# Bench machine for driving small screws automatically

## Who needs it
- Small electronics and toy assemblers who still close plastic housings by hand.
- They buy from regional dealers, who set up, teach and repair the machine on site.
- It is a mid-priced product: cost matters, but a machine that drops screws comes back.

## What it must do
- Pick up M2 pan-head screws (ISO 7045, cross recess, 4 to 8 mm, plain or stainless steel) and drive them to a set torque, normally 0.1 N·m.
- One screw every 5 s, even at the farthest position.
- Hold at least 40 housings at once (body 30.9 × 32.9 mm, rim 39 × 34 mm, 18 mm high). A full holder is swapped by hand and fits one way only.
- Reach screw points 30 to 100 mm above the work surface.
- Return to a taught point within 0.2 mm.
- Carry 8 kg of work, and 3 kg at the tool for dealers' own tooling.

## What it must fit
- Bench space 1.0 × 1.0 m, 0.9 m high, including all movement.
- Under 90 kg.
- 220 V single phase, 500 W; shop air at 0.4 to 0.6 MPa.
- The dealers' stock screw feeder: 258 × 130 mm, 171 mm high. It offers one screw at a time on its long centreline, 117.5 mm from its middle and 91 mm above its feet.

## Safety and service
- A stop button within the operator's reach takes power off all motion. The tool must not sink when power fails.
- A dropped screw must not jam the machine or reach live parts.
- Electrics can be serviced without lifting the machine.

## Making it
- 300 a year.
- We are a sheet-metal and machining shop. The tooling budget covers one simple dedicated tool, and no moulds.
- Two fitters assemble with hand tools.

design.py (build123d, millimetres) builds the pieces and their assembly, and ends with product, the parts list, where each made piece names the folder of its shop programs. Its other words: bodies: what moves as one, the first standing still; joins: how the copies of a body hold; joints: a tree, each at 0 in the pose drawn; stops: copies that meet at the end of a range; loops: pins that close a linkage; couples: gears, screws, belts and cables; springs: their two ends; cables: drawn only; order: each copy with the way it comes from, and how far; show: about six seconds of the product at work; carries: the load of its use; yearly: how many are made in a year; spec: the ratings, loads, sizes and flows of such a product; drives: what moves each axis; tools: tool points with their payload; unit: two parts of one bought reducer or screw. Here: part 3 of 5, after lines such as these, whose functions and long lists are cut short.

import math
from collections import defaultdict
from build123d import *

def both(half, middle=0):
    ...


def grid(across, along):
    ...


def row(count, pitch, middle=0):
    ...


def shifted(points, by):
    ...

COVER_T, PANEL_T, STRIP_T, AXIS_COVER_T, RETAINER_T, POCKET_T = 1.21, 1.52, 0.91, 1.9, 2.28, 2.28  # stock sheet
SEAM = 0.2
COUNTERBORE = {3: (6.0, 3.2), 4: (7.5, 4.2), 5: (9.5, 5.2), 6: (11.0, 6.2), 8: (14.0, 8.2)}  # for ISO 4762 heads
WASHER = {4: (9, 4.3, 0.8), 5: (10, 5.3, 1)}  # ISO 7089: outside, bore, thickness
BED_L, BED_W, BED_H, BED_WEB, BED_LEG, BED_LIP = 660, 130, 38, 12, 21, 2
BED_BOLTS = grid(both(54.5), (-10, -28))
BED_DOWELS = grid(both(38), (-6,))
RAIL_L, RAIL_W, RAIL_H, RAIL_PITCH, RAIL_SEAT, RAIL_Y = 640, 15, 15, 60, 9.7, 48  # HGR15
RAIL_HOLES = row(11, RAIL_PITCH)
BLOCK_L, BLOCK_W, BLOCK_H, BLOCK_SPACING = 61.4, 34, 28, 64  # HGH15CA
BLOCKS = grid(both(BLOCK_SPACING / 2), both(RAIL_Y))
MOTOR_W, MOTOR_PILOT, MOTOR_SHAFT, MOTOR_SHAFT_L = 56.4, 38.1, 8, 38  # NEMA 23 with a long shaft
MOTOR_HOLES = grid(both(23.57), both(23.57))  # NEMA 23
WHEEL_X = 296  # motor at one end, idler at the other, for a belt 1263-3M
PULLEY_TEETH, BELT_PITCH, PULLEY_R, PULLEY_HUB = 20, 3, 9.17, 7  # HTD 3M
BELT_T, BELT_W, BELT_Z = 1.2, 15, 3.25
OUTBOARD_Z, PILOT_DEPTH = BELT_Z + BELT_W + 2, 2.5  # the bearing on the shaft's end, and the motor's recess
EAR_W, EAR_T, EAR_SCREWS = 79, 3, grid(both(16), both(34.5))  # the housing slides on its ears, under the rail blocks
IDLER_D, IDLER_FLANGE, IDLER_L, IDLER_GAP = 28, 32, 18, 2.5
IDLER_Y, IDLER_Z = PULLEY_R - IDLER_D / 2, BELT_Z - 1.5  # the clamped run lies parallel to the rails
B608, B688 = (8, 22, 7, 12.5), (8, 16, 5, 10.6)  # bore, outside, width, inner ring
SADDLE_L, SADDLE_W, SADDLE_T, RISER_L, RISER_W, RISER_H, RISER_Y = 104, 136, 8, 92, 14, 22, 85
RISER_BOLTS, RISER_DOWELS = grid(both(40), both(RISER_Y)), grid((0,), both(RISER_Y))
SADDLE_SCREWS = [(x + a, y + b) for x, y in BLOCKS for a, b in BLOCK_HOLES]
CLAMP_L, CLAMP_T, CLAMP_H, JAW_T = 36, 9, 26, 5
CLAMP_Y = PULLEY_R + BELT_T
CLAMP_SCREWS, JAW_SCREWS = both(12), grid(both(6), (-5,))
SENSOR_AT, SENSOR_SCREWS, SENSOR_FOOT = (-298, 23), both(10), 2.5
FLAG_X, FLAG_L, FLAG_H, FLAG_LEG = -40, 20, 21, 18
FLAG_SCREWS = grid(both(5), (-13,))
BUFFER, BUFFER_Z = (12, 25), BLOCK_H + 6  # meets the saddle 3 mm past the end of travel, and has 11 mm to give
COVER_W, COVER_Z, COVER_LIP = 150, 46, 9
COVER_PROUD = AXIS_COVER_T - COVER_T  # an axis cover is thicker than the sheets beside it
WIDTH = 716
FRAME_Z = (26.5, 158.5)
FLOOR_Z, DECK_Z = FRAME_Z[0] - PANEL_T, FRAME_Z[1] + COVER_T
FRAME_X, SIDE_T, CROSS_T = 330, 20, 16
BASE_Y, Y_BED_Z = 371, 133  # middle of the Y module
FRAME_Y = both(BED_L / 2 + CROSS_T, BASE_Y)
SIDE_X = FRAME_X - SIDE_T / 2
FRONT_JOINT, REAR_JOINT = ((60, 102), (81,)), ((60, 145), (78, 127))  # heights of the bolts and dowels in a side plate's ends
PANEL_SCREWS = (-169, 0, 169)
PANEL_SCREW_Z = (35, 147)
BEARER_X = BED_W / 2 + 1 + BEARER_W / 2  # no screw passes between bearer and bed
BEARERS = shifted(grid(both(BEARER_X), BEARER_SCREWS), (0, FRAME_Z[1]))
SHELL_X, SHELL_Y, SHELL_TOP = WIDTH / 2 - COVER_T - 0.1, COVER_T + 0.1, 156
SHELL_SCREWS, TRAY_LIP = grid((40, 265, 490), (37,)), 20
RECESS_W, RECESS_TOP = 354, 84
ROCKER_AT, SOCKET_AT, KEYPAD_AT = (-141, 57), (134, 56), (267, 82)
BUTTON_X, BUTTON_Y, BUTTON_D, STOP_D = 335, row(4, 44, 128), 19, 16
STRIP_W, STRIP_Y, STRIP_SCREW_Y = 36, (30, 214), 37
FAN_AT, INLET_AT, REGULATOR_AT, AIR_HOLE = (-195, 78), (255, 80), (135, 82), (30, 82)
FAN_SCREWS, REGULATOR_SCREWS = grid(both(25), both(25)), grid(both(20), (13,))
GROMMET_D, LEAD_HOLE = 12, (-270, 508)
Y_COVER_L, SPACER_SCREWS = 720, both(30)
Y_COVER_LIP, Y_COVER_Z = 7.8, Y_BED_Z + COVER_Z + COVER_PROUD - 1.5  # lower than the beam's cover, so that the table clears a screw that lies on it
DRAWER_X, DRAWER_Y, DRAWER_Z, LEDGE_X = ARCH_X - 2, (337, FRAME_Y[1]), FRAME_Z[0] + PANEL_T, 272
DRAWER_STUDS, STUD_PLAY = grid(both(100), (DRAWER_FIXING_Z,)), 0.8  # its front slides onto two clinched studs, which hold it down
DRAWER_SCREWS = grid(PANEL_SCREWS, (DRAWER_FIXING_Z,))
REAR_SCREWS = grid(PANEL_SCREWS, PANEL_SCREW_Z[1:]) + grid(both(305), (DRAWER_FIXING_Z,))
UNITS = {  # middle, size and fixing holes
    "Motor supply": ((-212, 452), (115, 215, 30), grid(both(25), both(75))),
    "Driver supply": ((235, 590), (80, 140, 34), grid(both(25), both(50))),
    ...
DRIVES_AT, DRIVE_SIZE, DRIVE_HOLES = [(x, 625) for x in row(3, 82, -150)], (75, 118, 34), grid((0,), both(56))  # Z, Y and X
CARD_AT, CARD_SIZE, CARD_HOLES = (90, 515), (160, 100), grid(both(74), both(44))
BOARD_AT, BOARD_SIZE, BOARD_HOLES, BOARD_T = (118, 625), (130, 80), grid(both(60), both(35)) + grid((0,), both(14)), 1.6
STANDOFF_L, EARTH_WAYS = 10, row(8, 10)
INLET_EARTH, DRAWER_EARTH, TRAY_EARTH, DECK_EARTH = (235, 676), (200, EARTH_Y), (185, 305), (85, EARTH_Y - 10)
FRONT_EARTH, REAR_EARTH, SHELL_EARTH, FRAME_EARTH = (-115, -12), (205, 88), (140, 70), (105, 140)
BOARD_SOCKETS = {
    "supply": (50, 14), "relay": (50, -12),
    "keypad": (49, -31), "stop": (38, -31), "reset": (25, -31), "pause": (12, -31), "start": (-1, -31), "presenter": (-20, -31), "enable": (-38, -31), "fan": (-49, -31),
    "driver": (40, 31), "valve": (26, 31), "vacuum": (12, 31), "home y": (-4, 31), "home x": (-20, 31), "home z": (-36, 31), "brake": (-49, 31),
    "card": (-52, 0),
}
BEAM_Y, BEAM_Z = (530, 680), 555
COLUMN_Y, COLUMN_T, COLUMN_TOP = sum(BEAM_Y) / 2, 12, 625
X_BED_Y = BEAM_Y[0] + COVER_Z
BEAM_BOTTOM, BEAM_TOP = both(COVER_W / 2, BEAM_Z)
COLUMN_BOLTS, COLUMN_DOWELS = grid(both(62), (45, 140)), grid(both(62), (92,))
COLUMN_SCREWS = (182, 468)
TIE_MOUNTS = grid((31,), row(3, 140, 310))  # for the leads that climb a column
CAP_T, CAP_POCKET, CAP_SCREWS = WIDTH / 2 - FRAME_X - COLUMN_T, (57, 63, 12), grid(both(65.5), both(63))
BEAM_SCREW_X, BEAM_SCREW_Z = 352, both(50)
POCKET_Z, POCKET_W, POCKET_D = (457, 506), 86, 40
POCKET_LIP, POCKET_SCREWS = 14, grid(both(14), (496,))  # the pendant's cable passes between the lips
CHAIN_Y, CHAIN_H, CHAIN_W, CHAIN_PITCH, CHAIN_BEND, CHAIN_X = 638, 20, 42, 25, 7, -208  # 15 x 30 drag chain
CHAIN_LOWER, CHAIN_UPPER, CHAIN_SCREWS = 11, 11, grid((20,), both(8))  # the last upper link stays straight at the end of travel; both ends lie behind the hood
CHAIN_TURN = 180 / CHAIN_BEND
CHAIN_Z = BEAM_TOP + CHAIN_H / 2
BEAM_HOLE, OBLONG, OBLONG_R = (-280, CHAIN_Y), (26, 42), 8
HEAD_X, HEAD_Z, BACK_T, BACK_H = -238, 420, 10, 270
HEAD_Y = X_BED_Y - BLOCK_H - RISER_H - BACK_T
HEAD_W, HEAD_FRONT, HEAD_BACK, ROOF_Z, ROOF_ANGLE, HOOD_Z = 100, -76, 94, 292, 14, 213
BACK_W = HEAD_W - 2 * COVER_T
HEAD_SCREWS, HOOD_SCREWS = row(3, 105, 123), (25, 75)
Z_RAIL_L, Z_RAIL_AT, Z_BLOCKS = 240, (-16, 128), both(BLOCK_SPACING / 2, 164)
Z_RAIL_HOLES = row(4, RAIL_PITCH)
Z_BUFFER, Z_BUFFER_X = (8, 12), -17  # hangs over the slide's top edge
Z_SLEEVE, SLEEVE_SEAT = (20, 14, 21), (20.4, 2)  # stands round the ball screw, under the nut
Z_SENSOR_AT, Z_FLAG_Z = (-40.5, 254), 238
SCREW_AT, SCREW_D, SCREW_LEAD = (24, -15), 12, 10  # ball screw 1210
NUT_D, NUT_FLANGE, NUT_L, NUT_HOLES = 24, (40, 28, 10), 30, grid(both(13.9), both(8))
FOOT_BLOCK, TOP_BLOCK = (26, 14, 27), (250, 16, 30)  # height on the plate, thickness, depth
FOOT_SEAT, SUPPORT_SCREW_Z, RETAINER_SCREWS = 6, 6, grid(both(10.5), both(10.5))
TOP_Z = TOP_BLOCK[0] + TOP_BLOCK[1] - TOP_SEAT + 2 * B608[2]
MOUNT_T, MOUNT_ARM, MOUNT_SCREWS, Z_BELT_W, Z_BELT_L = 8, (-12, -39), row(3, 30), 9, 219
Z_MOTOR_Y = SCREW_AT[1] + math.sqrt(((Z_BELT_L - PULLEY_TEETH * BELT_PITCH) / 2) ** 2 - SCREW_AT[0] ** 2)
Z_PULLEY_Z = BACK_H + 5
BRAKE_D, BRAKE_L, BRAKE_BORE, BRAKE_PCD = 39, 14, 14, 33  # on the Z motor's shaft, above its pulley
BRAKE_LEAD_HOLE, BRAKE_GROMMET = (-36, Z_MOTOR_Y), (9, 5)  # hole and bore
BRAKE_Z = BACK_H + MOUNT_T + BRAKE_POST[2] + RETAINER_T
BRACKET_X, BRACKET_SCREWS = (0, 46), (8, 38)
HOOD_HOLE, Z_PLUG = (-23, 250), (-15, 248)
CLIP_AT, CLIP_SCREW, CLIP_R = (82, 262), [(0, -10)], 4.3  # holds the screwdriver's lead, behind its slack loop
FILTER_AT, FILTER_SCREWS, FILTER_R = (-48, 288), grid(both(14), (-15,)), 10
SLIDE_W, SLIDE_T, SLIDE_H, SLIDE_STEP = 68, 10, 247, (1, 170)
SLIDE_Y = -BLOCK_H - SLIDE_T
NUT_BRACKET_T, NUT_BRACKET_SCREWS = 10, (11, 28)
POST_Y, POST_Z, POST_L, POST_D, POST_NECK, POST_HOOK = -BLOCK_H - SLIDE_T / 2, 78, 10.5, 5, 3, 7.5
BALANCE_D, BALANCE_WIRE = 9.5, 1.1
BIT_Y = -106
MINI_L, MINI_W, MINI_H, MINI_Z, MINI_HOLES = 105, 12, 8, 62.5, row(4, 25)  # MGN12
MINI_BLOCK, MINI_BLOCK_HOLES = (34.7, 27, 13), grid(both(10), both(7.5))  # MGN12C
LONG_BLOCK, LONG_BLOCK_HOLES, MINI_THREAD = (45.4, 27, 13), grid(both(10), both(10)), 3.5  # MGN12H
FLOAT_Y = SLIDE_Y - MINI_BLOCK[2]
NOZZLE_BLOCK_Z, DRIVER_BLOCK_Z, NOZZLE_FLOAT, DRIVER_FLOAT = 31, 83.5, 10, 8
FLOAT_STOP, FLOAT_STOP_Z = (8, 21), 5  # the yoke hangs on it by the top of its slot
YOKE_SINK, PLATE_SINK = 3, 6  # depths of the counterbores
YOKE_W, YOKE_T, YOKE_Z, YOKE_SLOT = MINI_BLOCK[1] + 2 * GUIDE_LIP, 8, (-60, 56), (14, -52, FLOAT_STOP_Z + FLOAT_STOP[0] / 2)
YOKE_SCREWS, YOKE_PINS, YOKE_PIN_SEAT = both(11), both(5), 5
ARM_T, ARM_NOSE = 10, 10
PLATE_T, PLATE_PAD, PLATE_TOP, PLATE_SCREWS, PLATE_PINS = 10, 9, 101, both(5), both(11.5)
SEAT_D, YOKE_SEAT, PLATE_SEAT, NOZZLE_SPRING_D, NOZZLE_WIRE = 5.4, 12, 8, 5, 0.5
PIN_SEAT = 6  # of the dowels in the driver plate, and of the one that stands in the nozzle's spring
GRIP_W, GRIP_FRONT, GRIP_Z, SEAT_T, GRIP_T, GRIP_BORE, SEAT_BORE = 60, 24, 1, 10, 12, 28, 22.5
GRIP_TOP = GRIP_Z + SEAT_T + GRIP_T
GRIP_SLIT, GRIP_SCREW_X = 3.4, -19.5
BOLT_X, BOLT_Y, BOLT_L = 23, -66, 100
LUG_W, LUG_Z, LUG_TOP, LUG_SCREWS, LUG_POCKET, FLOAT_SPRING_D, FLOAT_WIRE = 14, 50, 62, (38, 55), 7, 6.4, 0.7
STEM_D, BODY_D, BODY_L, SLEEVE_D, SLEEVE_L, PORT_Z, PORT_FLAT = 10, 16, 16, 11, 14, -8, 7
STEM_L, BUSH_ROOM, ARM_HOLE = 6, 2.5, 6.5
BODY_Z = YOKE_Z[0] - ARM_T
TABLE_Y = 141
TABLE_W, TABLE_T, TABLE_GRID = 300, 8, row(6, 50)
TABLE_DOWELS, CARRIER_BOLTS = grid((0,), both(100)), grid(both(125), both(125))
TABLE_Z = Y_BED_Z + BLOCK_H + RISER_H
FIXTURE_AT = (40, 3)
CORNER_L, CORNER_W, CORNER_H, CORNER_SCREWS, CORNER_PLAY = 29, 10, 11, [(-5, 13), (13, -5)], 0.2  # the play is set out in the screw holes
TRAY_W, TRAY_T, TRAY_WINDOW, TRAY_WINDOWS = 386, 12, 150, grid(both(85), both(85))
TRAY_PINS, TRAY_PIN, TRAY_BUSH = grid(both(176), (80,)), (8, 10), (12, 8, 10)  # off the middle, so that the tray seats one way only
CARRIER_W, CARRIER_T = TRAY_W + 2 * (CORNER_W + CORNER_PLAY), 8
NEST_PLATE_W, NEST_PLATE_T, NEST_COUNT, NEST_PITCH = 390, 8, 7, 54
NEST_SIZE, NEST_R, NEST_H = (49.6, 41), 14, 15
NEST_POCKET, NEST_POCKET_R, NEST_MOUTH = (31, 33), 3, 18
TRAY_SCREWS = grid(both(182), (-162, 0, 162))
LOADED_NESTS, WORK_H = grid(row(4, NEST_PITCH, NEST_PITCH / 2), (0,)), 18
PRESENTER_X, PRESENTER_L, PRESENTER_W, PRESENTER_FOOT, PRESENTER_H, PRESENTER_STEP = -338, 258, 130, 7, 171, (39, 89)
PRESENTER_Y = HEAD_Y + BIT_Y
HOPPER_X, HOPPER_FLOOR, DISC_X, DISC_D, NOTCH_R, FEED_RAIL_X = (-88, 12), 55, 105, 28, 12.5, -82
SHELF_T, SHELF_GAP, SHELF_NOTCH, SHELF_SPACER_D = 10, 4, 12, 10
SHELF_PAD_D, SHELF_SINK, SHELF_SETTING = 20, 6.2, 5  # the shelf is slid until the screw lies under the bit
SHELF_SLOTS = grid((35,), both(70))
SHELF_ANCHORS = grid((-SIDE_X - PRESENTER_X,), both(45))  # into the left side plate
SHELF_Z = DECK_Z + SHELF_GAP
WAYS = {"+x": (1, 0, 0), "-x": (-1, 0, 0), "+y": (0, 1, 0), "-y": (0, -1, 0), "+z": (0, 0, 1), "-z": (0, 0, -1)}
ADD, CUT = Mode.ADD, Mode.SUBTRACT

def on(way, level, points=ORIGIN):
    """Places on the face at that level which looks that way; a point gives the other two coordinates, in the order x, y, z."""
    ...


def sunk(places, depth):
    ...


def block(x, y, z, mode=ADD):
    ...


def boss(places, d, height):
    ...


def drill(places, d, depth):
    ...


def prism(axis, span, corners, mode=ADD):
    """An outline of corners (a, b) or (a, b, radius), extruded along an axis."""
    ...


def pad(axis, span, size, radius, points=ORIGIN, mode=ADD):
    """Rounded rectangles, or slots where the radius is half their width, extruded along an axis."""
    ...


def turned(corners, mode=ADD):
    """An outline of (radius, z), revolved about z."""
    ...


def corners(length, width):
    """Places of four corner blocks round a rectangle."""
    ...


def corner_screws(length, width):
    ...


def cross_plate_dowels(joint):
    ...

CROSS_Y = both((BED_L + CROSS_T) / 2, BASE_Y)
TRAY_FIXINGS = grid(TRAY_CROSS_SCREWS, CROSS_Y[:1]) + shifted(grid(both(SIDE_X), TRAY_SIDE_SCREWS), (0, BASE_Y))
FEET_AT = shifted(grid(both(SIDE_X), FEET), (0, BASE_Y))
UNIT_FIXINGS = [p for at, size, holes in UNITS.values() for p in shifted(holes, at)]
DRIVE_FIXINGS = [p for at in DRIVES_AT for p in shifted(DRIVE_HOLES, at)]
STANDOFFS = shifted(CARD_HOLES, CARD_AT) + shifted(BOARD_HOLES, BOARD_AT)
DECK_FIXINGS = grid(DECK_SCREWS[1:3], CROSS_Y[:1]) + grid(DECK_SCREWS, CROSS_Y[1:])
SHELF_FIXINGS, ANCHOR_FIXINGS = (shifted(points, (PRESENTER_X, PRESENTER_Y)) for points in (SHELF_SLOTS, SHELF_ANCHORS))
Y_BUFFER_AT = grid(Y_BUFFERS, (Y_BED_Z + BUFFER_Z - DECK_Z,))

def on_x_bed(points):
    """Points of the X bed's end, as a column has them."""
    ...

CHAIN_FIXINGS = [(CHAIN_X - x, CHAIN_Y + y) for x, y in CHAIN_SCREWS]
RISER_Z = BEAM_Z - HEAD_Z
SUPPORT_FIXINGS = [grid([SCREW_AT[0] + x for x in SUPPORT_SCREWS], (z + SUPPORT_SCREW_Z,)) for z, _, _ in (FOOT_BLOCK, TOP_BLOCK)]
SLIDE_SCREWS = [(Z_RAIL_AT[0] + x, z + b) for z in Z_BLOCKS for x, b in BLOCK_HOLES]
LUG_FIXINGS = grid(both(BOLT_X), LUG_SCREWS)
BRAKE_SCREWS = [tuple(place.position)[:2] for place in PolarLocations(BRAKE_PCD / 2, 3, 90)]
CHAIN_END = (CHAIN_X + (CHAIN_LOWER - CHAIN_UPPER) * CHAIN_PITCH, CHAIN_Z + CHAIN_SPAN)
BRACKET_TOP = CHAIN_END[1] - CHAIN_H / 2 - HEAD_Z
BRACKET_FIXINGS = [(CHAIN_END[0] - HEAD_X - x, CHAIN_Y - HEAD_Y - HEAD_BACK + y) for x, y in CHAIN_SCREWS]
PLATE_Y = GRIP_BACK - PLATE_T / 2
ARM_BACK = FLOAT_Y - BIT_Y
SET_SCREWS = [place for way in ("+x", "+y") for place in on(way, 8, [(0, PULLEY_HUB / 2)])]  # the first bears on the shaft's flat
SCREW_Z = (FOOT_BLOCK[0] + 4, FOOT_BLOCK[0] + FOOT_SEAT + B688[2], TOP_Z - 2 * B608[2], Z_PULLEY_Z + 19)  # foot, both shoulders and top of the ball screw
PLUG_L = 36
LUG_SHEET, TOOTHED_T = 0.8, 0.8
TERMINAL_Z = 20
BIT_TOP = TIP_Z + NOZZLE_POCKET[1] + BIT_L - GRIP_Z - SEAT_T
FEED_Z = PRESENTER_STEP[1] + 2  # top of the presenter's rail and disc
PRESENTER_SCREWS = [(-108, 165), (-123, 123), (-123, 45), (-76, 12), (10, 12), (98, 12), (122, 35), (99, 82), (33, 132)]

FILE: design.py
def presenter_case():
    with BuildPart() as case:
        half, side, (step_x, step_z), top = PRESENTER_L / 2, PRESENTER_W / 2, PRESENTER_STEP, PRESENTER_H
        prism("y", both(side), [(-half, PRESENTER_FOOT), (half, PRESENTER_FOOT), (half, step_z, 2), (step_x, step_z), (step_x, top, 7), (-half, top, 7)])
        boss(on("+z", 0, grid(both(half - 25), both(side - 15))), 20, PRESENTER_FOOT)
        prism("x", HOPPER_X, [(-side + 3, top), (-side + 3, 105), (-22, HOPPER_FLOOR), (22, HOPPER_FLOOR), (side - 3, 105), (side - 3, top)], CUT)  # hopper
        block(HOPPER_X, both(side), (top - 2, top), CUT)
        block((HOPPER_X[1], DISC_X), both(5), (step_z - 14, step_z + 20), CUT)  # the rail's way
        block((-half + 2, step_x - 2), both(side - 2), (PRESENTER_FOOT + 2, HOPPER_FLOOR - 4), CUT)  # room for motors and cams
        drill(on("+z", step_z, [(DISC_X, 0)]), DISC_D + 0.6, 14)
        drill(on("+z", step_z, [(DISC_X, 0)]), 6.06, 40)
        drill(on("+z", step_z - 20, [(DISC_X, 0)]), 20, 12)
        block((half - 3, half), both(17), (step_z - 28, step_z), CUT)
        block((step_x - 1, step_x), (20, 55), (122, 156), CUT)  # seat of the counter
        drill(on("+x", half, grid((-24, 0, 24), (38,))), 7, 2)  # trimmers
        boss(on("+z", top, [(-112, 45)]), 12, 2)
        for way, y in zip(("-y", "+y"), both(side)):
            boss(on(way, y, PRESENTER_SCREWS), 6, 1.2)
            drill(on(way, y * (1 + 1.2 / side), PRESENTER_SCREWS), 2.4, 1)
        pad("y", (-side, 3 - side), (6, 11), 3, [(120, 79)], CUT)
        boss(on("+z", step_z, [(DISC_X + x, y) for x, y in ((-14, -22), (2, -27), (-8, 22), (10, 26), (17, 18))]), 5, 1.6)
        pad("z", (step_z, step_z + 4), (10, 8), 1, [(DISC_X + 16, -20)])  # light barrier
    return case.part


def presenter_lid():
    with BuildPart() as lid:
        block((HOPPER_X[0] + 0.5, HOPPER_X[1] - 0.5), both(PRESENTER_W / 2), (0, 2))
        drill(on("+z", 2, [(sum(HOPPER_X) / 2, 12)]), 22, 2)
    return lid.part


def presenter_rail():
    """The vibrating rail with its holding plate, and the brush and scoop in the hopper."""
    with BuildPart() as rail:
        step_x, step_z = PRESENTER_STEP
        block((FEED_RAIL_X, DISC_X - DISC_D / 2 - 0.5), both(4), (step_z - 14, FEED_Z))
        block((FEED_RAIL_X, HOPPER_X[1] - 10), both(4), (HOPPER_FLOOR, step_z))
        block((FEED_RAIL_X, DISC_X), both(1.1), (FEED_Z - 12, FEED_Z), CUT)
        prism("x", (step_x + 1, step_x + 35), [(2.5, FEED_Z), (4, FEED_Z), (14, FEED_Z + 2), (14, FEED_Z + 16), (12, FEED_Z + 16), (12, FEED_Z + 4), (-4, FEED_Z + 4), (-4, FEED_Z + 2), (2.5, FEED_Z + 2)])
        boss(on("-y", 12, grid((step_x + 8, step_x + 27), (FEED_Z + 11,))), 5.5, 3)
        prism("x", (FEED_RAIL_X + 5, -45), [(4, HOPPER_FLOOR + 5), (20, HOPPER_FLOOR + 5), (20, step_z + 12), (4, FEED_Z)])
        prism("x", (-30, 0), [(4, FEED_Z - 4), (7, FEED_Z - 4), (7, FEED_Z + 26), (-2, FEED_Z + 26), (-2, FEED_Z + 3), (2, FEED_Z + 3), (2, FEED_Z + 23), (4, FEED_Z + 23)])
    return rail.part


def presenter_counter():
    with BuildPart() as counter:
        block((-1, 0.6), both(17.5), both(17))
        block((0, 0.6), both(13), (1, 13), CUT)
        pad("x", (0.6, 1.2), (6, 6), 1, grid(row(3, 10), (-8,)))
    return counter.part

def escapement():
    with BuildPart() as disc:
        turned([(0, -40), (3, -40), (3, -33.9), (9.5, -33.9), (9.5, -22.1), (3, -22.1), (3, -3), (DISC_D / 2, -3), (DISC_D / 2, 0), (3, 0), (3, 1.5), (0, 1.5)])
        for angle in range(0, 360, 90):
            with Locations(Rot(0, 0, angle)):
                block((NOTCH_R - 1.1, DISC_D), both(1.1), (-3, 0), CUT)
    return disc.part


def workpiece():
    with BuildPart() as part:
        pad("z", (0, WORK_H), [size - 0.1 for size in NEST_POCKET], NEST_POCKET_R)
        pad("z", (NEST_H + 0.5, WORK_H), (39, 34), 5)
        pad("z", (WORK_H - 1, WORK_H), (31, 26), 2, mode=CUT)
        block(both(3), (-NEST_POCKET[1] / 2 - 5, -NEST_POCKET[1] / 2 + 1), (WORK_H - 7, WORK_H - 1))
        drill(on("+z", WORK_H), 1.6, 9)
    return part.part


# ================================================================ where each copy stands, in the order of assembly
# Screws on the moving bodies and all set screws get medium thread locker.
places, bodies, joins = defaultdict(list), defaultdict(list, frame=[]), []
HERE = [Location()]


def heading(place, way):
    return [round(v, 6) for v in (place * Pos(*way)).position - place.position]


def point(place, at=(0, 0, 0)):
    return [round(v, 3) for v in (place * Pos(*at)).position]


class Stage:
    """A run of assembly steps, in one frame and for one body."""

    def __init__(self, frame=Location(), body="frame", steps=None):
        self.frame, self.body, self.steps = frame, body, [] if steps is None else steps

    def at(self, place=Location(), body=None):
        """The same run of steps, seen from another place."""
        return Stage(self.frame * place, body or self.body, self.steps)

    def aside(self, place=Location(), body=None):
        """A new run of steps, for a group that is built on the bench."""
        return Stage(self.frame * place, body or self.body)

    def copy(self, piece, place=Location(), body=None):
        places[piece].append(self.frame * place)
        name = f"{piece}-{len(places[piece])}"
        bodies[body or self.body].append(name)
        return name

    def step(self, names, way, travel):
        self.steps.append({"put": names, "from": heading(self.frame, WAYS.get(way, way)), "travel": travel} if self.steps else {"put": names})
        return names

    def put(self, piece, spots=HERE, way=None, travel=60, body=None):
        """Copies that come in one step: from that way, or else along their own axis."""
        return self.step([self.copy(piece, spot, body) for spot in spots], way or tuple(heading(spots[0], (0, 0, 1))), travel)

    def fix(self, piece, spots, host, join="press", **how):
        names = self.put(piece, spots, **how)
        joins.extend([name, host, join] for name in names)
        return names

    def wind(self, names):
        self.steps.append({"put": names, "in_place": "wound"})

    def mount(self, name, group, way=None, travel=60, path=None):
        self.steps.append({"group": name, "steps": group.steps})
        if path:
            self.steps.append({"put": ["@" + name], "path": path})
        else:
            self.step(["@" + name], way, travel)

    def bearing(self, size, place, way, inner, outer):
        """inner, outer: the body of each ring, and the copy that it is pressed on, if any."""
        rings = [self.copy(f"Bearing {size} {ring} ring", place, body) for ring, (body, _) in (("inner", inner), ("outer", outer))]
        joins.extend([ring, host, "press"] for ring, (_, host) in zip(rings, (inner, outer)) if host)
        return self.step(rings, way, 40)

    def pulley(self, piece, place, set_screw="M4x4"):
        wheel = self.at(place)
        wheel.put(piece)
        for spot in sunk(SET_SCREWS[:1], 0.5) + SET_SCREWS[1:]:
            wheel.put(f"Set screw {set_screw}", [spot], travel=20)

    def washered(self, m, length, spots, **how):
        """Screws that stand in slots."""
        self.put(f"Washer M{m}", spots, **how)
        self.put(f"Screw M{m}x{length}", sunk(spots, -WASHER[m][2]), **how)


def linear_module(frame, axis, moving):
    """Bed, rails, motor, idler, belt and home sensor of X or Y."""
    module = Stage(frame)
    module.put("Axis bed")
    for y in both(RAIL_Y):
        module.put("Rail", [Pos(0, y)])
        module.put("Screw M4x16", on("+z", RAIL_SEAT, grid(RAIL_HOLES, (y,))))
    axle = module.at(Pos(-WHEEL_X, IDLER_Y))
    axle.put("Idler spacer")
    idler = axle.aside()
    wheel = (f"{axis} idler", idler.put("Idler", [Pos(0, 0, IDLER_Z)], body=f"{axis} idler")[0])
    idler.bearing(608, Pos(0, 0, IDLER_GAP), "-z", ("frame", None), wheel)
    idler.put("Idler spacer", on("+z", IDLER_GAP + B608[2]))
    idler.bearing(608, Pos(0, 0, 2 * IDLER_GAP + B608[2]), "+z", ("frame", None), wheel)
    module.mount(f"{axis} idler", idler, "+z", 60)
    axle.put("Screw M8x30", on("+z", 2 * (IDLER_GAP + B608[2])))
    drive, turning = module.at(Pos(WHEEL_X, 0)), f"{axis} rotor"
    motor = drive.aside(Pos(0, 0, -BED_WEB))
    _, rotor = motor.step([motor.copy("Stepper motor"), motor.copy("Stepper rotor", body=turning)], "+z", 0)
    motor.at(body=turning).pulley("Pulley", Pos(0, 0, BED_WEB + BELT_Z - 1.5 - PULLEY_HUB))
    drive.mount(f"{axis} motor", motor, "+z", 120)
    module.wind([module.copy("Belt", Pos(0, 0, BELT_Z))])
    housing = drive.aside()
    housing.bearing(688, Pos(0, 0, OUTBOARD_Z), "-z", (turning, rotor), ("frame", housing.put("Drive housing")[0]))
    drive.mount(f"{axis} drive housing", housing, "+z", 60)
    drive.put("Screw M4x20", on("+z", EAR_T / 2, MOTOR_HOLES))
    drive.put("Button screw M4x10", on("+z", EAR_T / 2, EAR_SCREWS))
    grip = module.at(Pos(STATIONS[axis], 0, BLOCK_H), moving)
    grip.put("Belt clamp", [Pos(0, CLAMP_Y)])
    grip.put("Belt jaw", [Pos(0, PULLEY_R)])
    grip.put("Screw M3x14", on("-y", PULLEY_R - JAW_T, JAW_SCREWS), travel=15)
    home_sensor_on(module.at(Pos(*SENSOR_AT)))
    module.put("Rail block", on("+z", 0, shifted(BLOCKS, (STATIONS[axis], 0))), "+x" if STATIONS[axis] > 0 else "-x", 200, moving)
    return module


def home_sensor_on(seat):
    seat.put("Home sensor")
    seat.put("Screw M3x8", on("+z", SENSOR_FOOT, grid(SENSOR_SCREWS, (0,))))


def earth_lug_on(seat):
    """A toothed washer and a lug, on a pad that is masked in coating; gives the end of the lug's lead."""
    seat.put("Toothed washer")
    seat.put("Earth lug", on("+z", TOOTHED_T))
    return point(seat.frame, (0, 10, TOOTHED_T + LUG_SHEET))


def earth_point(seat, sheet, thickness, stud="Earth stud"):
    seat.fix(stud, on("+z", -thickness), sheet, way="-z")
    end = earth_lug_on(seat)
    seat.put("Lock nut M4", on("+z", TOOTHED_T + LUG_SHEET))
    return end


def flag_on(seat):
    seat.put("Flag", way="-z")
    seat.put("Button screw M3x6", on("-z", -COVER_T, FLAG_SCREWS))


def saddle_on(stage, frame, axis, moving):
    saddle = Stage(frame * Pos(STATIONS[axis], 0, BLOCK_H), moving)
    host = saddle.put("Saddle")[0]
    flag_on(saddle.at(Pos(FLAG_X, SENSOR_AT[1])))
    saddle.fix("Dowel 6x16", on("+z", RISER_H - 9, RISER_DOWELS), host)
    seat = Stage(saddle.frame, moving, stage.steps)
    seat.mount(f"{axis} saddle", saddle, "+z", 80)
    seat.put("Screw M4x12", on("+z", SADDLE_T, SADDLE_SCREWS))
    seat.put("Screw M3x14", on("+z", SADDLE_T, grid(CLAMP_SCREWS, (CLAMP_Y + CLAMP_T / 2,))))


STATIONS = {"x": HEAD_X, "y": BASE_Y - TABLE_Y}  # where each saddle stands on its bed
Y_FRAME = Pos(0, BASE_Y, Y_BED_Z) * Rot(0, 0, -90)  # its motor hangs in front, clear of the drawer
X_FRAME = Pos(0, X_BED_Y, BEAM_Z) * Rot(90, 0, 0)
HEAD_FRAME = Pos(HEAD_X, HEAD_Y, HEAD_Z)
FACING_FRONT, FACING_BACK = Rot(90, 0, 0), Rot(0, 0, 180) * Rot(90, 0, 0)
UPRIGHT = FACING_FRONT * Rot(0, 0, 90)  # a rail on a plate that looks forward, running upward
SIDES = ((-1, "-x"), (1, "+x"))

# the frame, round the Y module; each dowel is pressed in flush beforehand, and locates its joint before the screws go in
robot = Stage(steps=linear_module(Y_FRAME, "y", "table").steps)
for piece, y, turn, corner in (("Cross plate", CROSS_Y[0], 0, FRONT_JOINT), ("Rear cross plate", CROSS_Y[1], 180, REAR_JOINT)):
    end = robot.at(Pos(0, y) * Rot(0, 0, turn))
    plate = end.aside()
    host = plate.put(piece)[0]
    plate.fix("Dowel 6x24", on("+y", -CROSS_T / 2, cross_plate_dowels(corner)), host, way="-y")
    end.mount(piece.lower(), plate, "-y")
    end.put("Screw M8x25", on("-y", COUNTERBORE[8][1] - CROSS_T / 2, shifted(BED_BOLTS, (0, Y_BED_Z))))
    if piece == "Cross plate":
        robot.put("Side plate", [Pos(x, BASE_Y) for x in both(SIDE_X)], "+y")
        robot.put("Deck bearer", [Pos(side * BEARER_X, BASE_Y, FRAME_Z[1]) * Rot(0, 0, 90 * side) for side, _ in SIDES])
    for m, holes in ((6, grid(both(SIDE_X), corner[0])), (4, BEARERS)):
        end.put(f"Screw M{m}x20", on("-y", COUNTERBORE[m][1] - CROSS_T / 2, holes))
earth = robot.at(Pos(FRAME_EARTH[0], FRAME_Y[1] - CROSS_T, FRAME_EARTH[1]) * FACING_FRONT * Rot(0, 0, 180))
FRAME_LUG = earth_lug_on(earth)
earth.put("Button screw M4x10", on("+z", TOOTHED_T + LUG_SHEET))

# the bottom tray
tray = Stage()
host = tray.put("Bottom tray")[0]
for side, way in SIDES:
    tray.fix("Clinch nut M3", on("+x" if side < 0 else "-x", side * (SHELL_X - 2 * PANEL_T), SHELL_SCREWS), host)
tray.fix("Drawer stud", on("+y", DRAWER_Y[0] - SEAM - PANEL_T, DRAWER_STUDS), host, way="-y")
TRAY_LUG = earth_point(tray.at(Pos(*TRAY_EARTH, FRAME_Z[0])), host, PANEL_T)
robot.mount("bottom tray", tray, "-z", 100)
robot.put("Button screw M4x10", on("-z", FLOOR_Z, TRAY_FIXINGS))
robot.put("Foot", on("+z", 0, FEET_AT), "-z")

# panels, shell and deck
front = robot.at(Pos(0, FRAME_Y[0]))
panel = front.aside()
host = panel.put("Front panel")[0]
FRONT_LUG = earth_point(panel.at(Pos(*FRONT_EARTH, RECESS_TOP + PANEL_T) * Rot(0, 0, 90)), host, PANEL_T)
front.mount("front panel", panel, "-y", 60)
front.put("Button screw M3x6", on("-y", -PANEL_T, grid(PANEL_SCREWS, PANEL_SCREW_Z[:1])))
front.fix("Mains switch", on("-y", -PANEL_T, [ROCKER_AT]), host, "snap")
host = front.fix("Pendant socket", on("-y", -PANEL_T, [SOCKET_AT]), host, "snap")[0]
shell = Stage()
host = shell.put("Shell")[0]
SHELL_LUG = earth_point(shell.at(Pos(SHELL_X - PANEL_T, *SHELL_EARTH) * Rot(0, -90, 0)), host, PANEL_T)
robot.mount("shell", shell, "-y", 560)
for side, way in SIDES:
    robot.put("Button screw M3x6", on(way, side * SHELL_X, SHELL_SCREWS))
robot.put("Keypad bezel", on("-y", SHELL_Y, [KEYPAD_AT]))
robot.fix("Keypad", on("-y", SHELL_Y - STRIP_T, [KEYPAD_AT]), host, "snap")
front.fix("Pendant plug", on("-y", -PANEL_T, [SOCKET_AT]), "Pendant socket-1")  # it holds by its contacts and two jack screws, which are left off
deck = Stage()
host = deck.put("Deck")[0]
deck.fix("Clinch nut M5", on("-z", FRAME_Z[1], SHELF_FIXINGS), host)
deck.fix("Deck clinch nut M3", on("-z", FRAME_Z[1], [(BUTTON_X, STRIP_SCREW_Y)]), host)
deck.fix("Grommet", on("+z", DECK_Z, [LEAD_HOLE]), host, "snap")
DECK_LUG = earth_point(deck.at(Pos(*DECK_EARTH, FRAME_Z[1]) * Rot(0, 180, 0)), host, COVER_T, "Deck earth stud")
deck.put("Button strip", [Pos(BUTTON_X, 0, DECK_Z)])
deck.put("Button screw M3x6", on("+z", DECK_Z + STRIP_T, [(BUTTON_X, STRIP_SCREW_Y)]))
for piece, ys in (("Push button", BUTTON_Y[:3]), ("Stop button", BUTTON_Y[3:])):
    deck.put(piece, on("+z", DECK_Z + STRIP_T, grid((BUTTON_X,), ys)))
    deck.put(piece + " nut", on("-z", FRAME_Z[1], grid((BUTTON_X,), ys)))
robot.mount("deck", deck, "+z", 100)
robot.put("Button screw M3x6", on("+z", DECK_Z, DECK_FIXINGS))

# saddle, cover and table of Y
saddle_on(robot, Y_FRAME, "y", "table")
for y, turn in zip(CROSS_Y, (0, 180)):
    end = robot.at(Pos(0, y, DECK_Z) * Rot(0, 0, turn))
    end.put("Cover spacer")
    end.put("Buffer", on("+y", CROSS_T / 2, Y_BUFFER_AT), travel=7)
robot.put("Y cover", [Y_FRAME * Pos(0, 0, Y_COVER_Z - Y_BED_Z)], "+y", Y_COVER_L)
robot.put("Button screw M4x30", on("+z", Y_COVER_Z, grid(SPACER_SCREWS, CROSS_Y)))
table = robot.at(Pos(0, TABLE_Y, TABLE_Z), "table")
host = table.put("Table")[0]
table.put("Screw M5x12", on("+z", TABLE_T - COUNTERBORE[5][1], [(y, x) for x, y in RISER_BOLTS]))
table.fix("Dowel 6x16", on("+z", 0, TABLE_DOWELS), host)

# the bridge: the left column, the X module onto its dowels, and the right column onto both
for side, way in SIDES:
    column, inward = robot.at(Pos(side * (FRAME_X + COLUMN_T / 2), COLUMN_Y)), "+x" if side < 0 else "-x"
    plate, outer = column.aside(), side * COLUMN_T / 2
    host = plate.put("Column")[0]
    plate.fix("Dowel 6x20", on(inward, outer, COLUMN_DOWELS + on_x_bed(BED_DOWELS)), host, way=way)
    plate.put("Buffer", on(inward, -outer, on_x_bed([(0, BUFFER_Z)])))
    plate.fix("Tie mount", on(way, outer, TIE_MOUNTS), host, "glue")
    column.mount(f"column {way}", plate, way)
    column.put("Screw M8x30", on(way, outer, COLUMN_BOLTS))
    if side < 0:
        robot.mount("x module", linear_module(X_FRAME, "x", "carriage"), "+x")
    column.put("Screw M8x30", on(way, outer, on_x_bed(BED_BOLTS)))
    cap = column.at(Pos(outer, 0, BEAM_Z) * Rot(0, 0, 180 * (side < 0)))
    cap.put("End cap", way="+x")
    cap.put("Screw M5x20", on("+x", CAP_T - COUNTERBORE[5][1], CAP_SCREWS))
saddle_on(robot, X_FRAME, "x", "carriage")
robot.put("Beam front cover", [X_FRAME * Pos(0, 0, COVER_Z + COVER_PROUD)], "-x", WIDTH + 10)
cover = Stage()
host = cover.put("Beam rear cover", [Pos(0, BEAM_Y[1], BEAM_Z)])[0]
cover.fix("Clinch nut M3", on("-z", BEAM_TOP - COVER_T, CHAIN_FIXINGS), host)
cover.fix("Oblong grommet", on("+z", BEAM_TOP, [BEAM_HOLE]), host, "snap")
robot.mount("rear cover", cover, "+y", 200)
for way, y in (("-y", BEAM_Y[0] - COVER_PROUD), ("+y", BEAM_Y[1])):
    robot.put("Button screw M3x6", on(way, y, shifted(grid(both(BEAM_SCREW_X), BEAM_SCREW_Z), (0, BEAM_Z))))
robot.put("Button screw M3x6", on("+z", BEAM_TOP, grid(both(BEAM_SCREW_X), (COLUMN_Y,))))

# the Z axis
head = robot.at(HEAD_FRAME, "carriage")
head.put("Back plate", way="-y")
head.put("Screw M5x12", on("-y", COUNTERBORE[5][1], shifted(RISER_BOLTS, (0, RISER_Z))))
rail = head.at(Pos(Z_RAIL_AT[0], 0, Z_RAIL_AT[1]) * UPRIGHT)
rail.put("Z rail")
rail.put("Screw M4x16", on("+z", RAIL_SEAT, grid(Z_RAIL_HOLES, (0,))))
for z in Z_BLOCKS:
    rail.put("Rail block", [Pos(z - Z_RAIL_AT[1], 0)], "+x", 180, "slide")
home_sensor_on(head.at(Pos(Z_SENSOR_AT[0], 0, Z_SENSOR_AT[1]) * UPRIGHT))

screw = head.aside(Pos(*SCREW_AT))
shaft = screw.copy("Ball screw", Pos(0, 0, SCREW_Z[0]), "z screw")  # its k5 journals are drawn at their nominal size
NUT_Z = SLIDE_STEP[1] + NUT_BRACKET_T
screw.step([shaft, screw.copy("Ball nut", Pos(0, 0, NUT_Z), "slide")], "+z", 0)
screw.put("Nut bracket", on("+z", SLIDE_STEP[1]), "-z", 180, "slide")
screw.put("Screw M4x20", on("+z", NUT_Z + NUT_FLANGE[2], NUT_HOLES), body="slide", travel=120)
sleeve = screw.put("Stop sleeve", on("+z", FOOT_BLOCK[0] + FOOT_BLOCK[1] - SLEEVE_SEAT[1]), "-z")[0]
_, ring = screw.bearing(688, Pos(0, 0, SCREW_Z[1] - B688[2]), "-z", ("z screw", shaft), ("carriage", None))
host = screw.put("Foot block", on("+z", FOOT_BLOCK[0]), "-z")[0]
joins += [[ring, host, "press"], [sleeve, host, "rests"]]
screw.put("Top block", on("+z", TOP_BLOCK[0]))
for k in range(2):
    screw.bearing(608, Pos(0, 0, SCREW_Z[2] + k * B608[2]), "+z", ("z screw", shaft), ("carriage", None))
for k in range(2):  # jammed against each other
    screw.put("Lock nut M8x1", on("+z", TOP_Z + 4 * k), body="z screw")
screw.put("Bearing retainer", on("+z", TOP_Z))
screw.put("Screw M3x8", on("+z", TOP_Z + RETAINER_T, RETAINER_SCREWS))
screw.at(body="z screw").pulley("Screw pulley", Pos(0, 0, Z_PULLEY_Z), "M4x5")
head.mount("ball screw", screw, "-y", 80)
head.put("Screw M4x30", on("-y", -22, sum(SUPPORT_FIXINGS, [])))

# the slide with its two floats
slide = head.aside(body="slide")
slide.put("Slide", [Pos(0, SLIDE_Y)])
slide.put("Float stop", on("-y", SLIDE_Y, [(0, FLOAT_STOP_Z)]))
flag_on(slide.at(Pos(Z_SENSOR_AT[0], -BLOCK_H, Z_FLAG_Z) * UPRIGHT))
slide.put("Spring lug", [Pos(x, SLIDE_Y) for x in both(BOLT_X)], "-y")
slide.put("Screw M4x16", on("+y", -BLOCK_H - COUNTERBORE[4][1], LUG_FIXINGS))
slide.put("Spring post", on("-x", -SLIDE_W / 2, [(POST_Y, POST_Z)]))
mini = slide.at(Pos(0, SLIDE_Y, MINI_Z) * UPRIGHT)
mini.put("Float rail")
mini.put("Screw M3x8", on("+z", 3.5, grid(MINI_HOLES, (0,))))
for piece, z, body in (("Nozzle block", NOZZLE_BLOCK_Z, "nozzle"), ("Driver block", DRIVER_BLOCK_Z, "driver")):
    mini.put(piece, [Pos(z - MINI_Z, 0)], "+x", 240, body)
head.mount("slide", slide, "-y", 80)
slide = head.at(body="slide")
slide.put("Screw M4x10", on("-y", SLIDE_Y + COUNTERBORE[4][1], SLIDE_SCREWS))
slide.put("Screw M4x16", on("+z", NUT_Z - COUNTERBORE[4][1], grid(NUT_BRACKET_SCREWS, (POST_Y,))), travel=20)

floats = head.aside(Pos(0, FLOAT_Y), "nozzle")
host = floats.put("Yoke")[0]
SEAT_Z = YOKE_Z[1] - YOKE_SEAT
floats.fix("Dowel 3x24", on("+z", SEAT_Z - PIN_SEAT, [(0, -YOKE_T / 2)]), host)
floats.fix("Dowel 3x10", on("-z", YOKE_Z[0] + YOKE_PIN_SEAT, grid(YOKE_PINS, (-YOKE_T / 2,))), host)
floats.put("Nozzle spring", on("+z", SEAT_Z, [(0, -YOKE_T / 2)]))
head.mount("yoke", floats, "-y", 80)
head.put("Screw M3x8", on("-y", FLOAT_Y - YOKE_T + YOKE_SINK, shifted(MINI_BLOCK_HOLES, (0, NOZZLE_BLOCK_Z))), body="nozzle")
driver = head.at(body="driver")
plate = driver.aside()
host = plate.put("Driver plate", [Pos(0, FLOAT_Y)])[0]
plate.fix("Dowel 3x24", on("-z", GRIP_TOP + PIN_SEAT, grid(PLATE_PINS, (BIT_Y + PLATE_Y,))), host)
driver.mount("driver plate", plate, path=[[0, 0, PLATE_SEAT + 1], [0, -80, 0]])
driver.put("Screw M3x16", on("-y", FLOAT_Y - PLATE_PAD - PLATE_T + PLATE_SINK, shifted(LONG_BLOCK_HOLES, (0, DRIVER_BLOCK_Z))))
tool = driver.at(Pos(0, BIT_Y))
BOLTS = grid(both(BOLT_X), (BOLT_Y,))
driver.put("Float spring", on("+z", GRIP_TOP, BOLTS), "-z")
tool.put("Driver clamp", on("+z", GRIP_Z + SEAT_T), "-z", 100)
tool.put("Driver seat", on("+z", GRIP_Z), "-z", 100)
tool.put("Screw M4x25", on("-z", GRIP_Z + COUNTERBORE[4][1], grid(PLATE_SCREWS, (PLATE_Y,))), travel=100)
for k, at in enumerate(BOLTS, 1):
    bolt = driver.aside()
    bolt.put("Preload bolt", on("-z", LUG_TOP + 6 - BOLT_L, [at]))
    bolt.put("Nut M4", on("-z", GRIP_Z, [at]), "+z", 80)  # locks the bolt in the seat
    driver.mount(f"preload bolt {k}", bolt, "-z", 120)
rest_nuts = driver.put("Lock nut M4", on("+z", LUG_TOP, BOLTS), travel=20)

# Z motor, brake, balance spring, covers, driver and nozzle
mount = head.aside(Pos(0, 0, BACK_H))
host = mount.put("Motor mount")[0]
mount.fix("Brake grommet", on("+z", MOUNT_T, [BRAKE_LEAD_HOLE]), host, "snap")
mount.put("Spring post", on("-x", -SLIDE_W / 2, [(POST_Y, MOUNT_T / 2)]))
mount.put("Z buffer", on("-z", 0, [(Z_BUFFER_X, POST_Y)]))
Z_MOTOR = Pos(0, Z_MOTOR_Y) * Rot(0, 0, -90)
motor = mount.aside(Z_MOTOR)
motor.step([motor.copy("Z motor"), motor.copy("Z rotor", body="z rotor")], "+z", 0)
motor.at(body="z rotor").pulley("Z pulley", Pos(0, 0, Z_PULLEY_Z - BACK_H))
mount.mount("z motor", motor, "-z", 60)
Z_MOTOR_SCREWS = shifted(MOTOR_HOLES, (0, Z_MOTOR_Y))
mount.washered(4, 16, on("+z", MOUNT_T, Z_MOTOR_SCREWS[1:3]))
head.mount("z drive", mount, "+z", 100)
head.put("Screw M4x16", on("+z", BACK_H + MOUNT_T, grid(MOUNT_SCREWS, (BACK_T / 2,))))
head.wind([head.copy("Z belt", Pos(0, 0, Z_PULLEY_Z + PULLEY_HUB + 1.5))])
head.put("Brake post", on("+z", BACK_H + MOUNT_T, Z_MOTOR_SCREWS[::3]))
holder = head.aside(Pos(0, Z_MOTOR_Y, BRAKE_Z) * Rot(0, 0, 45))
holder.put("Brake plate")
holder.step([holder.copy("Z brake"), head.copy("Brake disc", Pos(0, 0, BRAKE_Z) * Z_MOTOR, "z rotor")], "+z", 30)
holder.put("Button screw M3x6", on("-z", -RETAINER_T, BRAKE_SCREWS))
head.mount("brake", holder, "+z")
head.put("Screw M4x35", on("+z", BRAKE_Z, Z_MOTOR_SCREWS[::3]))
BALANCE_AT = (-SLIDE_W / 2 - POST_HOOK, POST_Y, POST_Z - (POST_NECK + BALANCE_WIRE) / 2)
head.put("Balance spring", [Pos(*BALANCE_AT) * Rot(0, 0, 90)], "-x")
cover = head.aside()
host = cover.put("Head cover")[0]
cover.fix("Clinch nut M3", on("+x", -BACK_W / 2, shifted(FILTER_SCREWS, FILTER_AT)), host)
cover.put("Vacuum filter", [Pos(-HEAD_W / 2, *FILTER_AT)], "-x")
cover.put("Button screw M3x6", on("-x", -HEAD_W / 2 - 2, shifted(FILTER_SCREWS, FILTER_AT)))
head.mount("head cover", cover, "+z", 340)
hood = head.aside()
host = hood.put("Hood")[0]
hood.fix("Oblong grommet", [on("+y", HEAD_BACK, [HOOD_HOLE])[0] * Rot(0, 0, 90)], host, "snap")
hood.fix("Clinch nut M3", on("+x", -BACK_W / 2, shifted(CLIP_SCREW, CLIP_AT)), host)
hood.put("Cable clip", [Pos(-HEAD_W / 2, *CLIP_AT)], "-x")
hood.put("Button screw M3x6", on("-x", -HEAD_W / 2 - 2.4, shifted(CLIP_SCREW, CLIP_AT)))
head.mount("hood", hood, (0, math.cos(math.radians(ROOF_ANGLE)), math.sin(math.radians(ROOF_ANGLE))), 120)
for side, way in SIDES:
    head.put("Button screw M3x6", on(way, side * HEAD_W / 2, grid((BACK_T / 2,), HEAD_SCREWS) + grid(HOOD_SCREWS, (BACK_H + MOUNT_T / 2,))))
bracket = head.aside(Pos(0, HEAD_BACK, BRACKET_TOP))
host = bracket.put("Chain bracket")[0]
bracket.fix("Clinch nut M3", on("-z", -PANEL_T, BRACKET_FIXINGS), host)
head.mount("chain bracket", bracket, "+y", 80)
head.put("Screw M3x8", on("+y", HEAD_BACK + PANEL_T, grid(BRACKET_SCREWS, (BACK_H + MOUNT_T / 2,))))
DRIVER_FRAME = Pos(0, BIT_Y, GRIP_Z + SEAT_T)
gun = head.aside(DRIVER_FRAME, "driver")
gun.step([gun.copy("Screwdriver"), gun.copy("Driver spindle", body="spindle")], "+z", 0)
gun.fix("Bit", [Pos(0, 0, BIT_TOP)], "Driver spindle-1", "snap", way="-z", body="spindle")
head.mount("screwdriver", gun, "+z", 200)
tool.put("Screw M4x25", on("-y", 8 - GRIP_FRONT, [(GRIP_SCREW_X, GRIP_Z + SEAT_T + GRIP_T / 2)]))
joins.append(["Driver clamp-1", "Screwdriver-1", "clamp"])
nozzle = head.aside(Pos(0, BIT_Y, BODY_Z), "nozzle")
nozzle.put("Nozzle arm")
nozzle.put("Seal bush", on("+z", STEM_L), "-z")
nozzle.put("Vacuum body", way="-z")
nozzle.put("Set screw M3x5", on("-y", -ARM_NOSE, [(0, STEM_L / 2)]))
nozzle.put("Nozzle", on("+z", -BODY_L - SLEEVE_L), "-z")
nozzle.put("Elbow fitting", [Pos(-PORT_FLAT, 0, PORT_Z)], "-x")
head.mount("nozzle", nozzle, "-z", 80)  # up over the bit
head.at(Pos(0, BIT_Y, BODY_Z), "nozzle").put("Screw M3x16", on("-z", 0, grid(YOKE_SCREWS, (ARM_BACK - YOKE_T / 2,))))
LEAD_PLUG = Pos(-47, -57, 359) * Rot(0, 0, 11) * FACING_FRONT
head.put("Lead plug", [LEAD_PLUG], "+z")


# the drag chain: pivot k lies between link k - 1 and link k
def chain_bends(x):
    """The angle at each pivot, with the head x along the beam."""
    start = CHAIN_LOWER + x / (2 * CHAIN_PITCH)
    return [CHAIN_TURN * max(0, min(k + 1, start + CHAIN_BEND) - max(k, start)) for k in range(CHAIN_LINKS + 1)]


CHAIN_LINKS = CHAIN_LOWER + CHAIN_BEND + CHAIN_UPPER - 1
FIRST_MOVING = CHAIN_LOWER - 1  # the links before it never leave the beam, and are taken as fixed
links = [Pos(CHAIN_X, CHAIN_Y, CHAIN_Z)]
for bend in chain_bends(0)[1:]:
    links.append(links[-1] * Pos(CHAIN_PITCH, 0) * Rot(0, -bend, 0))
link_bodies = ["frame"] * FIRST_MOVING + [f"link {k}" for k in range(FIRST_MOVING, CHAIN_LINKS)] + ["carriage"]
robot.put("Chain foot", [links[0] * Pos(-CHAIN_PITCH, 0)])
robot.put("Screw M3x6", on("+z", BEAM_TOP + 2, CHAIN_FIXINGS))
head.put("Chain head", [HEAD_FRAME.inverse() * links[-1]], "+z")
head.at(Pos(0, HEAD_BACK, BRACKET_TOP)).put("Screw M3x6", on("+z", 2, BRACKET_FIXINGS))
for link, body in zip(links[:-1], link_bodies):
    robot.steps.append({"put": [robot.copy("Chain link", link, body)], "in_place": "opened"})

# the columns are closed once their leads are tied in
for side, way in SIDES:
    robot.put("Column cover", [Pos(side * WIDTH / 2, COLUMN_Y) * Rot(0, 0, 180 * (side < 0))], way)
for way, y in zip(("-y", "+y"), BEAM_Y):
    robot.put("Button screw M3x6", on(way, y, grid(both(FRAME_X + COLUMN_T / 2), COLUMN_SCREWS)))

# pendant, presenter and fixture
pocket = robot.at(Pos(WIDTH / 2, COLUMN_Y))
host = pocket.put("Pendant pocket", [Pos(0, 0, sum(POCKET_Z) / 2)], "+x")[0]
pocket.put("Button screw M3x6", on("+x", POCKET_T, POCKET_SCREWS))
pocket.fix("Pendant", [Pos(POCKET_T + SEAM, 0, POCKET_Z[1])], host, "rests", travel=160)


def corner_blocks(stage, piece, length, width):
    stage.put(piece, corners(length, width))
    stage.put("Screw M3x14", on("+z", CORNER_H - COUNTERBORE[3][1], corner_screws(length, width)))


robot.put("Shelf spacer", on("+z", DECK_Z, SHELF_FIXINGS))
robot.put("Shelf pad", on("+z", DECK_Z, ANCHOR_FIXINGS))
shelf = robot.aside(Pos(PRESENTER_X, PRESENTER_Y, SHELF_Z))
host = shelf.put("Shelf")[0]
corner_blocks(shelf.at(Pos(0, 0, SHELF_T)), "Presenter corner", PRESENTER_L, PRESENTER_W)
robot.mount("shelf", shelf, "-y", 200)
shelf = robot.at(shelf.frame)
shelf.washered(5, 20, on("+z", SHELF_T, SHELF_SLOTS) + on("+z", SHELF_T - SHELF_SINK, SHELF_ANCHORS))
PRESENTER_FRAME = Pos(PRESENTER_X, PRESENTER_Y, SHELF_Z + SHELF_T)
feeder = Stage(PRESENTER_FRAME)
feeder.step([feeder.copy("Presenter"), feeder.copy("Escapement", Pos(DISC_X, 0, FEED_Z), "escapement"), feeder.copy("Presenter rail"),
             feeder.copy("Presenter counter", Pos(PRESENTER_STEP[0], 37.5, 139)), feeder.copy("Presenter lid", Pos(0, 0, PRESENTER_H - 2))], "+z", 0)
robot.steps.append({"put": feeder.steps[0]["put"], "path": [[0, 0, CORNER_H], [0, -200, 0]]})
joins.append(["Presenter-1", host, "rests"])

fixture = table.at(Pos(*FIXTURE_AT, TABLE_T))
carrier = fixture.aside()
host = carrier.put("Carrier")[0]
for piece, at in zip(("Round pin", "Diamond pin"), TRAY_PINS):
    carrier.fix(piece, on("+z", CARRIER_T, [at]), host)
fixture.mount("carrier", carrier, "+z")
table.put("Screw M5x10", on("+z", TABLE_T + CARRIER_T - COUNTERBORE[5][1], CARRIER_BOLTS))
fixture = fixture.at(Pos(0, 0, CARRIER_T))
corner_blocks(fixture, "Fixture corner", TRAY_W, TRAY_W)
nests = fixture.aside()
base = nests.put("Tray base")[0]
joins.append([base, host, "rests"])
nests.fix("Tray bush", on("+z", 0, TRAY_PINS), base, way="-z")
host = nests.put("Nest plate", on("+z", TRAY_T))[0]
nests.put("Screw M4x16", on("-z", COUNTERBORE[4][1], TRAY_SCREWS))
fixture.mount("nest tray", nests, "+z", 60)
fixture.fix("Workpiece", on("+z", TRAY_T + NEST_PLATE_T, LOADED_NESTS), host, "rests")

# last the drawer, wired on the bench: the leads from frame, bridge and head are plugged into its rear row, and the rear panel locks it
drawer = Stage()
host = drawer.put("Electrics drawer")[0]
drawer.fix("Clinch nut M3", on("-y", DRAWER_Y[1] - PANEL_T, DRAWER_SCREWS), host)
drawer.fix("Clinch nut M3", on("-z", FRAME_Z[0], DRIVE_FIXINGS), host)
drawer.fix("Standoff", on("+z", FRAME_Z[0], STANDOFFS), host, way="-z")
INLET_LUG, DRAWER_LUG = (earth_point(drawer.at(Pos(*at, DRAWER_Z) * Rot(0, 0, turn)), host, PANEL_T) for at, turn in ((INLET_EARTH, -90), (DRAWER_EARTH, 90)))
for name, (at, _, _) in UNITS.items():
    drawer.put(name, on("+z", DRAWER_Z, [at]))
drawer.put("Button screw M3x6", on("-z", FRAME_Z[0], UNIT_FIXINGS))
drawer.put("Stepper drive", on("+z", DRAWER_Z, DRIVES_AT))
drawer.put("Screw M3x6", on("+z", DRAWER_Z + 3, DRIVE_FIXINGS))
BOARD_Z = FRAME_Z[0] + STANDOFF_L
drawer.put("Motion card", on("+z", BOARD_Z, [CARD_AT]))
drawer.put("Interface board", on("+z", BOARD_Z, [BOARD_AT]))
drawer.put("Button screw M3x6", on("+z", BOARD_Z + BOARD_T, STANDOFFS))
robot.mount("electrics", drawer, "+y", 400)
rear = Stage(Pos(0, FRAME_Y[1]))
host = rear.put("Rear panel")[0]
rear.fix("Clinch nut M3", on("-y", 0, shifted(REGULATOR_SCREWS, REGULATOR_AT)), host)
REAR_LUG = earth_point(rear.at(Pos(REAR_EARTH[0], 0, REAR_EARTH[1]) * FACING_FRONT), host, COVER_T)
rear.put("Fan", on("-y", 0, [FAN_AT]))  # frame and rotor are drawn as one
rear.put("Screw M3x8", on("+y", COVER_T, shifted(FAN_SCREWS, FAN_AT)))
rear.fix("Mains inlet", [Pos(INLET_AT[0], COVER_T, INLET_AT[1]) * FACING_BACK], host, "snap")
rear.fix("Grommet", on("+y", COVER_T, [AIR_HOLE]), host, "snap")
rear.put("Filter regulator", [Pos(REGULATOR_AT[0], COVER_T, REGULATOR_AT[1])], "+y")
rear.put("Screw M3x6", on("+y", COVER_T + 2, shifted(REGULATOR_SCREWS, REGULATOR_AT)))
robot.mount("rear panel", rear, "+y", 80)
robot.put("Button screw M3x6", on("+y", FRAME_Y[1] + COVER_T, REAR_SCREWS + DRAWER_SCREWS))


# ================================================================ cables and tubes
def lead(d, route, finish="dark grey rubber"):
    """A cable along corner points [x, y, z], or (body, [x, y, z]), with each corner rounded."""
    owners, spots = zip(*[(p[0], Vector(*p[1])) if isinstance(p[0], str) else ("frame", Vector(*p)) for p in route])
    ways = [(b - a).normalized() for a, b in zip(spots, spots[1:])]
    marks = [(owners[0], spots[0], ways[0])]
    for owner, spot, before, after in zip(owners[1:], spots[1:], ways, ways[1:]):
        reach = 3.3 * d * math.tan(math.radians(before.get_angle(after) / 2))
        marks += [(owner, spot - before * reach, before), (owner, spot + after * reach, after)]
    marks.append((owners[-1], spots[-1], ways[-1]))
    return {"d": d, "finish": finish, "through": [[owner, [round(v, 2) for v in spot], [round(v, 4) for v in way]] for owner, spot, way in marks]}


def loom(d, start, level, *rest, finish="dark grey rubber"):
    """From one terminal up to a level, along corners (x, y), and down to another."""
    *way, end = rest
    return lead(d, [start, *[(x, y, level) for x, y, *_ in (start, *way, end)], end], finish)


def hanging(stops, first, last):
    """Points (body, place) of a free loop, with the way it leaves and arrives."""
    spots = [Vector(*p) for _, p in stops]
    ways = [Vector(*first), *[(b - a).normalized() + (c - b).normalized() for a, b, c in zip(spots, spots[1:], spots[2:])], Vector(*last)]
    return [[owner, list(spot), [round(v, 4) for v in way.normalized()]] for (owner, spot), way in zip(stops, ways)]


def on_head(x, y, z, body="carriage"):
    return (body, point(HEAD_FRAME, (x, y, z)))


def terminal(unit, x, end=1):
    (a, b), (_, length, _), _ = UNITS[unit]
    return (a + x, b + end * (length / 2 - 7), DRAWER_Z + TERMINAL_Z)


def port(unit, x, y):
    (a, b), (_, _, height), _ = UNITS[unit]
    return (a + x, b + y, DRAWER_Z + height)


def drive_terminal(k, y):
    return (DRIVES_AT[k][0] + DRIVE_SIZE[0] / 2 - 6, DRIVES_AT[k][1] + y, DRAWER_Z + 26)


def card_terminal(x):
    return (CARD_AT[0] + x, CARD_AT[1] + 42, BOARD_Z + BOARD_T + 10)


def socket(name):
    return (*shifted([BOARD_SOCKETS[name]], BOARD_AT)[0], BOARD_Z + BOARD_T)


def above(spot, level):
    return (spot[0], spot[1], level)


DUCT_X, DUCT_Z = FRAME_X + COLUMN_T + 6.5, 507
LANES = [CHAIN_Y + y for y in (-11.5, -6.5, -2.5, 3, 10.5)]  # Z motor, brake, Z home, screwdriver, vacuum
UPPER_RUN = CHAIN_END[1] - HEAD_Z
BLACK, RED, EARTH_WIRE, CLEAR_TUBE, BLUE_TUBE = "black rubber", "#b3261e plastic", "#9cc42c plastic", "#e4e2d6 plastic", "#2f7fd0 plastic"


def to_head(d, start, level, join_x, lane, onward, finish):
    """From the drawer up the left column, through the beam and the drag chain, and on along the head."""
    y = LANES[lane]
    below = [start, above(start, level), (join_x, y, level), (-DUCT_X, y, level), (-DUCT_X, y, DUCT_Z), (BEAM_HOLE[0], y, DUCT_Z), (BEAM_HOLE[0], y, CHAIN_Z), (CHAIN_X, y, CHAIN_Z)]
    cable = lead(d, below, finish)
    cable["through"] += [[body, point(link, (CHAIN_PITCH / 2, y - CHAIN_Y, 0)), heading(link, (1, 0, 0))] for link, body in list(zip(links, link_bodies))[FIRST_MOVING - 1:-1]]
    cable["through"] += lead(d, [("carriage", point(links[-1], (CHAIN_PITCH / 2, y - CHAIN_Y, 0))), on_head(onward[0][0], y - HEAD_Y, UPPER_RUN), *[on_head(*p) for p in onward]])["through"]
    return cable


z_motor_lead = to_head(5, drive_terminal(0, 36), 76, drive_terminal(0, 0)[0] - 30, 0, [(Z_PLUG[0], LANES[0] - HEAD_Y + 4, Z_PLUG[1]), (Z_PLUG[0], Z_MOTOR_Y + MOTOR_W / 2 + 6, Z_PLUG[1])], BLACK)
BRAKE_LEAD_Z = BRAKE_Z + BRAKE_L - 4
brake_lead = to_head(3, socket("brake"), 88, 50, 1, [(BRAKE_LEAD_HOLE[0], LANES[1] - HEAD_Y, Z_PLUG[1]), (*BRAKE_LEAD_HOLE, Z_PLUG[1]), (*BRAKE_LEAD_HOLE, BRAKE_LEAD_Z), (-BRAKE_D / 2, Z_MOTOR_Y, BRAKE_LEAD_Z)], BLACK)
z_home_lead = to_head(3, socket("home z"), 92, 66, 2, [(Z_SENSOR_AT[0], LANES[2] - HEAD_Y, Z_SENSOR_AT[1]), (Z_SENSOR_AT[0], 0, Z_SENSOR_AT[1])], BLACK)
CLIP_X = -HEAD_W / 2 - CLIP_R
# 360 mm of the screwdriver's lead hang free between clip and boot; at the bottom of the stroke it needs 290 to pass over the filter and round the cover
slack = [(CLIP_X, 62, CLIP_AT[1]), (-55, 40, 228), (-55, -16, 228), point(LEAD_PLUG, (0, 0, -PLUG_L / 2 - 22)), point(LEAD_PLUG)]
